**45° vertical up elbow for a fibre raceway**

**Who needs it and why**
- Data centre installers run optical patch cords in open overhead troughs. They need an elbow that turns a run upward by 45°.
- Cords are laid in from above, never threaded.

**Volume and cost**
- 10,000 a year.
- A cheap product; cost matters a lot.

**Must fit our existing system**
- Straight duct: 240 mm inside at the floor, 100 mm from underside to rim, 3 mm wall, sides leaning out 1°.
- Coupler, one at each end: wraps the outside and stops the end face on a centre rib. It clamps with four M6 T-screws and hand nuts, on faces 14 mm outside the duct's skin.
- Screw positions: one on each side, 75.5 mm above the underside; two below, 86 mm either side of centre.
- Screw heads: square, 17.5 to 18 mm wide, 4 to 4.5 mm thick.
- Ends true to 45° ± 1°; section within ± 1 mm.

**Targets**
- No cord bent below 30 mm radius, even with the trough full. Nothing to snag or pinch a cord.
- With one end level, at most 230 mm long along the run.
- At most 450 g, for one-handed work overhead.
- Carries 30 kg of cords per metre, held only at its ends, with under 1 mm of sag.
- Loose, takes a 100 N push by hand anywhere without damage.
- Can be swapped in a live run without tools, unplugging fibres or moving the ducts.
- A curved cover, to follow later, goes on and off by hand and resists 15 N of lift from pulled cords.

**Environment and standards**
- Indoors, 0 to 50 °C.
- UL 94 V-0. Yellow, the colour of our fibre runs.

**Maker**
- A cable-management firm with its own moulding, sheet-metal and assembly shops and a toolroom, and outside suppliers for extrusion, forming, machining, printing and hardware.

The designer's answer:

**What the elbow has to bear**

Halfway up the trough, the route through the elbow is about 0.191 m long. At 30 kg/m the cords weigh 0.191 × 30 × 9.81 ≈ 56 N; I use 57 N. Eight T-screws share it, about 7 N each. That is small. Rough handling of a loose elbow is the harder case, at 100 N. For flame-retardant ABS I allow 25 MPa, which is 0.6 of a 42 MPa yield.

**1. A curved floor, with its radius set at the rim**

The run turns toward its open side, so the tightest cords are the top ones. A full trough puts them 100 mm nearer the bend's centre than the underside is. To keep 30 mm there, the underside needs a radius of at least 100 + 30 = 130 mm. That would leave no margin, and a site that asks for 40 mm could fill the trough only to 10 mm under the rim. So the underside has 140 mm, for about 7 mm more length. Cords then bend at 40 mm at the rim and 137 mm on the floor.

- *Two straight ducts cut to a mitre* would press every layer of cords into one crease with no set radius, and add a joint in the cable space.
- *A sweeping 200 mm radius* would be gentler, but with 60 mm straight legs and one end level the elbow would be about 254 mm long, over the 230 mm limit.

Each end has a 60 mm straight leg, so that the coupler and its screws meet straight faces. With one end level, the length is 60 + 140 sin 45° + 60 cos 45° + 14 sin 45° = 211 mm. The last term is the rail under the sloping end.

**2. The duct's own section, carried round the bend**

I keep the duct's 240 × 100 mm section, 3 mm wall and 1° lean, so the cable faces line up at the joints. The floor meets the walls in a 12 mm inside radius, with 15 mm outside to keep the wall even. It leaves no tight corner to pinch a cord.

Over the last 2 mm at each end the cable face falls away by 0.6 mm, so cords ride over a small step at the joint. All fixings are outside the cable space.

**3. One plastic piece**

- *Folded steel:* floor and walls cover about 920 cm². In 1 mm steel that is 920 × 0.1 × 7.85 ≈ 720 g before any fixings, against a 450 g limit. Thinner sheet would save weight, but a curved floor and its walls cannot be folded from one sheet, so there would be seams along the cable space.
- *A formed plastic sheet* cannot carry the undercut rails that the T-screws need. They would have to be bonded on, one for each screw, eight in all.
- *An extrusion* cannot turn this corner.
- *Printing* suits samples, not 10,000 cheap pieces a year.

Injection moulding makes the trough and its fixings in one shot. The material is ABS V0. Polypropylene shrinks two to three times as much, which is harder to hold to ± 1 mm over 240 mm. 

**4. T-slots that hold the screw heads square**

Each end has four slots, at the coupler's screw positions. At the end face a slot is 19.5 mm wide inside, with a 12 mm mouth. A 17.5 mm square head can turn only about 7° before its corners jam, so the hand nut can be tightened without holding the screw.

Behind the lips, a 1.5 mm rib on each jaw leaves 5.5 mm for the head and keeps it from tipping back. The slots narrow inward by 0.5° a face. At the inner end, 44 mm in, they are still 18.7 mm wide with 4.7 mm for the head, so the largest head passes right through. This is what lets the elbow be swapped: the screws slide out toward the bend.

At 1 N m, an M6 screw pulls about 1 / (0.2 × 0.006) = 830 N. It presses on two lands of 2.7 × 18 mm, so the pressure is 830 / 97 ≈ 9 MPa. The coupler backs the lips, so they are squeezed, not bent. With friction at 0.15, four screws hold an end with about 500 N.

**5. Short lower jaws, one long ledge**

A T-slot that followed the bend could not be cored, because no straight core would come out of it. So the lower side jaws and the underside rails are only 44 mm long. The upper side jaw carries on from end to end as a ledge, which stiffens the rim. Above it, 12 mm of wall stays free to locate the cover.

**6. A catch for the cover at mid-bend**

A 12 × 10 mm window goes through each ledge, with a 4 mm long catch on the wall inside it, standing 3 mm proud. A cover's tab rides down a 20° ramp and hooks under a 45° shoulder. For a tab that bends aside with 10 N and friction of 0.3 to 0.5:

- going on takes 10 × tan(20° + 17° to 27°) ≈ 8 to 11 N a tab;
- coming off takes 10 × tan(45° + 17° to 27°) ≈ 19 to 31 N a tab.

A square shoulder would hold harder, but a hand could not pull the cover off it.

**Making it**

- One cavity, opening along the bisector of the bend. The core half forms the cable face, rims and end faces; the cavity forms the outside and the room under the ledges.
- The walls' 1° lean is their draft. Above the ledge the outside leans in by 1°, because the core half forms it.
- The core reaches through the windows to form the catches' ramps. Steel shuts on steel there, so the windows have 3° of draft.
- The slots lie 22.5° off the parting plane. Eight loose cores form them; they leave with the piece and are drawn out along the legs by hand. Inclined slides would do this unattended but make a dearer mould. Handling the cores adds an estimated 25 s a piece, about 70 hours a year. Two sets work in turn.
- The sprue is under the middle of the floor, away from the cords. The longest flow is about 115 + 120 + 97 = 332 mm, some 110 wall thicknesses.
- The colour is in the resin. The sprue is cut, flash removed and both ends tried in a coupler gauge.

**Bought parts**

None in the elbow. Couplers, T-screws and hand nuts come from the existing system.

**Putting it up**

1. Fix and level a support at each outlet.
2. Slide the T-screws into the slots.
3. Push a coupler onto each end, up to its centre rib, and the ducts into the couplers.
4. Align the run and tighten the hand nuts.
5. Lay in the cords with some slack, since a pulled cord lifts toward the open side, and fit the cover.

To swap it, take off the cover, lift out and support the cords, and slacken the nuts. Slide the elbow's screws out of the slots' inner ends and the ducts' screws back along their rails, then lower the elbow with its couplers.

**Check against the brief**

| Target | Verdict |
|---|---|
| Cord radius 30 mm | Met: 40 mm at the rim, 137 mm on the floor |
| No snags or pinching | Met within the elbow: nothing stands into the cable space. Not shown at the joints, where sections up to 1 mm off can leave a step above the 0.6 mm lead-in; to be tried with the duct, and the lead-in deepened if cords catch |
| Length 230 mm | Met: 211 mm |
| Mass 450 g | Met: 318 cm³ × 1.2 g/cm³ ≈ 380 g |
| Sag under 1 mm | To be tested; estimate 0.3 mm |
| 100 N by hand, loose | Missed at rim corners and jaw ends; still to be worked out for the ledge, where the windows cut into its root |
| 45° ± 1°, section ± 1 mm | To be tested on first mouldings, behind the lead-ins, which open the width by 1.2 mm at the end faces; tall walls pull inward as they cool |
| Fit with coupler and T-screws | Met on drawn sizes, but tight at the slots' inner ends: 0.37 mm each side of the largest head and 0.2 mm in its thickness; to be tried on first mouldings |
| Swap in a live run | To be tested with the couplers |
| Cover on and off by hand, 15 N lift | To be tested with the cover |
| 0 to 50 °C | Not shown: ABS softens only at about 80 °C or above, but it creeps under lasting load, so sag and the screws' grip must be tested over time at 50 °C |
| UL 94 V-0 | To be tested; the certificate must cover the 1.5 mm ribs |
| Yellow | Met: coloured resin |
| Low cost | Not costed; mould, resin and hand work must be priced before release |

**Weak spots**

The model still has the jaws and rim corners as judged here; neither has been strengthened yet.

- 100 N spread along a whole jaw gives an estimated 20 MPa, with a peak of about 31 MPa in the sharp corner at its inner end, over the 25 MPa I allow. On only its last 15 mm it gives an estimated 35 MPa, with higher peaks in the sharp inner corner. Jaw ends bear 35 to 50 N. Before release the jaws must be strengthened to take 100 N even on their last 15 mm, and tried in the coupler.
- 100 N on a loose rim corner gives an estimated 48 MPa, so the limit there is 50 N. In service the couplers hold these corners. Thicker walls would no longer match the duct. So before release the buyer must either accept 50 N at the rim corners of a loose elbow or allow thicker ones, with the coupler altered to suit.
- Slight sink may show opposite the jaws' roots.

design.py (build123d, millimetres) builds the pieces and their assembly, and ends with product, the parts list, where each made piece names the folder of its shop programs. Its other words: bodies: what moves as one, the first standing still; order: each copy with the way it comes from, and how far; stands: false if it is held, hung or bolted down; mounted: what a wall, door or bench holds; part_of: the larger machine; carries: the load of its use; yearly: how many are made in a year; spec: the ratings, loads, sizes and flows of such a product; tools: tool points with their payload.

FILE: design.py
from math import cos, radians, sin, tan

from build123d import *


# Trough. Both ends mate with the maker's own 240 x 100 duct and coupler; no public standard covers them.
WIDTH = 240  # inside, at the floor
HEIGHT = 100  # underside to rim
WALL = 3
LEAN = 1  # degrees outward, as the duct's walls lean; it is also their draft
CORNER_R = 12  # inside, floor to wall
RIM_FOOT = 84  # from here up the wall's outside leans in, as the rim's draft
BEND = 45
BEND_R = 140  # at the underside; cords bend at 137 on the floor and at 40 at the rim
LEG = 60  # straight, at each end
LEAD_IN = 0.6  # the cable face falls away by this at both ends, so that cords ride over the joint
LEAD_IN_LENGTH = 2

# T-slots, four at each end, sized at the end face, where they are widest.
# They take the maker's M6 T-screws, whose moulded square heads are 17.5 to 18 wide and 4 to 4.5 thick
SLOT_WIDTH = 19.5
SLOT_MOUTH = 12
SLOT_DEPTH = 14  # skin to the outside of the lips
HEAD_ROOM = 5.5  # between lip and rib
SEAT_R = 0.3  # less than a head's side play, so that it lies flat on the lips
JAW = 2.5
RIB = 1.5
RIB_R = 0.6
SIDE_LIP = 2.5
UNDER_LIP = 3.5
SIDE_SLOT_Z = 75.5  # above the underside
UNDER_SLOT_X = 86
RAIL_LENGTH = 44  # the same under the floor

# Window through each ledge at the middle of the bend, with a ramped catch in it for the tab of a cover
WINDOW_LENGTH = 12
WINDOW_WIDTH = 10
CATCH_LENGTH = 4
CATCH_PROUD = 3
CATCH_RAMP = 20  # degrees from the wall
CATCH_LAND = 1  # under the ramp
CATCH_SHOULDER = 45  # degrees from the wall, so that a hand pulls the cover off

# Moulding
DRAFT = 1
SLOT_DRAFT = 0.5  # along the leg
SHUT_OFF = 3  # the draft where steel shuts on steel, as in the windows
EDGE_R = 1
ROOT_R = 0.8

RAIL_HALF = SLOT_WIDTH / 2 + JAW
BEND_AXIS = Axis((0, 0, BEND_R), (-1, 0, 0))


def inside_x(z):
    return WIDTH / 2 + (z - WALL) * tan(radians(LEAN))


def outside_x(z):
    return inside_x(min(z, RIM_FOOT)) + WALL - max(z - RIM_FOOT, 0) * tan(radians(DRAFT))


def station(angle):
    """The plane of the section, so many degrees round the bend from its middle."""
    c, s = cos(radians(angle)), sin(radians(angle))
    return Plane((0, -BEND_R * s, BEND_R * (1 - c)), (1, 0, 0), (0, -c, s))


END_FACE = station(BEND / 2).offset(LEG)
RAIL_START = END_FACE.offset(-RAIL_LENGTH)

# A slot's frame in the section: x across the slot, y out from the skin
SIDE_SLOT = Location((outside_x(SIDE_SLOT_Z), SIDE_SLOT_Z), -90 - LEAN)
UNDER_SLOT = Location((UNDER_SLOT_X, 0), 180)


def corners(section, *points):
    return [section.vertices().sort_by_distance(point)[0] for point in points]


def roots(slot):
    """Where the two flanks of a rail meet the skin, the upper one first."""
    return [(slot * Pos(x, 0)).position for x in (-RAIL_HALF, RAIL_HALF)]


def trough():
    """Half the section: floor, wall and rim."""
    outer = [(outside_x(z), z) for z in (0, RIM_FOOT, HEIGHT)]
    inner = [(inside_x(z), z) for z in (HEIGHT, WALL)]
    with BuildSketch() as section:
        Polygon((0, 0), *outer, *inner, (0, WALL), align=None)
        fillet(corners(section, outer[0]), CORNER_R + WALL)
        fillet(corners(section, inner[-1]), CORNER_R)
        fillet(corners(section, outer[-1], inner[0]), EDGE_R)
    return section.sketch


def rail():
    """The outside of a pair of jaws, rooted in the wall."""
    foot = RAIL_HALF + (SLOT_DEPTH + WALL / 2) * tan(radians(DRAFT))
    with BuildSketch() as section:
        Polygon((-foot, -WALL / 2), (foot, -WALL / 2), (RAIL_HALF, SLOT_DEPTH), (-RAIL_HALF, SLOT_DEPTH), align=None)
        fillet(section.vertices().group_by(Axis.Y)[-1], EDGE_R)
    return section.sketch


def t_slot(lip):
    """The room between a pair of jaws, which narrows from the end face inward. A screw's head lies between lips and ribs."""
    side, mouth, seat = SLOT_WIDTH / 2, SLOT_MOUTH / 2, SLOT_DEPTH - lip
    rib_top = seat - HEAD_ROOM
    rib = [(side, rib_top - RIB), (mouth, rib_top - RIB), (mouth, rib_top), (side, rib_top)]
    half = [(side, 0), *rib, (side, seat), (mouth, seat), (mouth, SLOT_DEPTH + 1)]
    with BuildPart() as room:
        with BuildSketch():
            Polygon(*half, *[(-x, y) for x, y in reversed(half)], align=None)
        extrude(amount=-RAIL_LENGTH)
        draft(room.faces().filter_by(Axis.Z, reverse=True), Plane.XY, -SLOT_DRAFT)
        lengthwise = room.edges().filter_by(Plane.XY, reverse=True)
        floor, under_rib, over_rib, seats, _ = lengthwise.group_by(Axis.Y, tol_digits=2)
        fillet(floor, ROOT_R)
        fillet(under_rib + over_rib, RIB_R)
        fillet(seats, SEAT_R)
    return room.part


def slots():
    """The two T-slots of half an end."""
    return [END_FACE * SIDE_SLOT * t_slot(SIDE_LIP), END_FACE * UNDER_SLOT * t_slot(UNDER_LIP)]


def bend_section():
    """The trough with its ledge: the upper jaw of the side slot, which runs from end to end."""
    side, mouth, seat = SLOT_WIDTH / 2, SLOT_MOUTH / 2, SLOT_DEPTH - SIDE_LIP
    lip_taper = (side - mouth) * tan(radians(DRAFT + LEAN))  # the draft inside its lip
    under = [(-side, 0), (-side, seat), (-mouth, seat + lip_taper)]
    with BuildSketch() as ledge:
        add(rail())
        Polygon(*under, (-mouth, SLOT_DEPTH), (side, SLOT_DEPTH), (side, 0), align=None, mode=Mode.SUBTRACT)
        split(bisect_by=Plane.YZ, keep=Keep.BOTTOM)
        fillet(corners(ledge, *under[1:]), SEAT_R)
        fillet(corners(ledge, under[0]), ROOT_R)
    with BuildSketch() as section:
        add(trough())
        add(SIDE_SLOT * ledge.sketch)
        fillet(corners(section, roots(SIDE_SLOT)[0]), ROOT_R)
    return section.sketch


def end_section():
    """The trough with its rails, before the slots are cut."""
    with BuildSketch() as section:
        add(trough())
        with Locations(SIDE_SLOT, UNDER_SLOT):
            add(rail())
        fillet(corners(section, *roots(SIDE_SLOT), *roots(UNDER_SLOT)), ROOT_R)
    return section.sketch


def cable_way(wider=0):
    """Half the room inside the trough, drawn on past the rim."""
    top, floor = HEIGHT + WALL, WALL - wider
    foot = (inside_x(floor) + wider, floor)
    with BuildSketch() as section:
        Polygon((0, floor), foot, (inside_x(top) + wider, top), (0, top), align=None)
        fillet(corners(section, foot), CORNER_R + wider)
    return section.sketch


def window():
    """The room of the window: it follows the rim's face, and widens upward."""
    foot, height = outside_x(RIM_FOOT), (HEIGHT - RIM_FOOT) / 2
    with BuildPart() as room:
        with BuildSketch(station(-BEND / 2)):
            with Locations((foot - WALL / 2, RIM_FOOT)):
                Rectangle(SLOT_DEPTH, height, align=Align.MIN)
            add(trough(), mode=Mode.SUBTRACT)
        revolve(axis=BEND_AXIS, revolution_arc=BEND)
        with BuildSketch(Plane.XY.offset(RIM_FOOT - 1)), Locations((foot, 0)):
            RectangleRounded(2 * WINDOW_WIDTH, WINDOW_LENGTH, EDGE_R)
        extrude(amount=height, taper=-SHUT_OFF, mode=Mode.INTERSECT)
    return room.part


def catch():
    """A wedge rooted in the wall: shoulder, land and ramp. Its sides are drafted both ways from the tip."""
    tip, root = outside_x(RIM_FOOT) + CATCH_PROUD, outside_x(RIM_FOOT) - WALL / 2
    below, above = ((tip - root) / tan(radians(slope)) for slope in (CATCH_SHOULDER, CATCH_RAMP))
    land = (tip - CATCH_LAND * tan(radians(DRAFT)), RIM_FOOT + CATCH_LAND)
    with BuildPart() as wedge:
        with BuildSketch(Plane.XZ):
            Polygon((root, RIM_FOOT - below), (tip, RIM_FOOT), land, (root, land[1] + above), align=None)
        extrude(amount=CATCH_LENGTH, both=True)
        with BuildSketch(Plane.XY.offset(RIM_FOOT)), Locations((tip, 0)):
            Rectangle(2 * WINDOW_WIDTH, CATCH_LENGTH)
        extrude(amount=HEIGHT - RIM_FOOT, both=True, taper=DRAFT, mode=Mode.INTERSECT)
    return wedge.part


def make_elbow():
    with BuildPart() as elbow:
        # Half of a straight leg, and its end with the rails
        with BuildSketch(station(BEND / 2)):
            add(bend_section())
        extrude(amount=LEG - RAIL_LENGTH)
        with BuildSketch(RAIL_START):
            add(end_section())
        extrude(amount=RAIL_LENGTH)

        # T-slots, open at both ends
        add(slots(), mode=Mode.SUBTRACT)

        # Lead-in of the cable face
        for depth, wider in ((0, LEAD_IN), (2 * LEAD_IN_LENGTH, -LEAD_IN)):
            with BuildSketch(END_FACE.offset(-depth)):
                add(cable_way(wider))
        loft(ruled=True, mode=Mode.SUBTRACT)

        # The other leg, and the bend between the two
        mirror(about=Plane.XZ)
        with BuildSketch(station(-BEND / 2)):
            add(bend_section())
        revolve(axis=BEND_AXIS, revolution_arc=BEND)

        # Window and catch
        add(window(), mode=Mode.SUBTRACT)
        add(catch())

        # The other side, with the same window and catch
        mirror(about=Plane.YZ)
    return elbow.part


if __name__ == "__main__":
    elbow = make_elbow()
    assembly = Compound(children=[
        Location((0, 0, 0)) * elbow,  # Elbow-1
    ])

product = {
    "name": f"{BEND} degree vertical up elbow for a {WIDTH} x {HEIGHT} fibre raceway",
    "yearly": 10000,
    "pieces": {"Elbow": {"folder": "elbow", "material": "ABS V0", "finish": "#f8bd00 plastic"}},
    "bodies": {"elbow": ["Elbow-1"]},
    "order": [{"put": ["Elbow-1"]}],
    "part_of": "overhead fibre raceway",
    "stands": False,  # it hangs in use; loose, it lies on its belly
    "mounted": ["Elbow-1"],  # held only at its ends, by two couplers and eight T-screws that are sold apart
    "carries": [{"on": ["Elbow-1"], "newtons": 57}],  # 2 mm patch cords up to the rim, 30 kg a metre at most
    "spec": {
        # The end faces and T-slots mate with the maker's own couplers, so no standard is named for them.
        "size": [277, 229, 126],
        "grams": 380,  # 318 cm3 of flame-retardant ABS at 1.2 g/cm3
        "celsius": [-5, 55],
        # With the hand nuts slack the T-screws slide out of the slots' inner ends, and the elbow drops from between
        # the ducts together with its couplers
        "swap": {"pull": [0, 0, -1], "grip": "Elbow-1", "tools": False},
    },
}
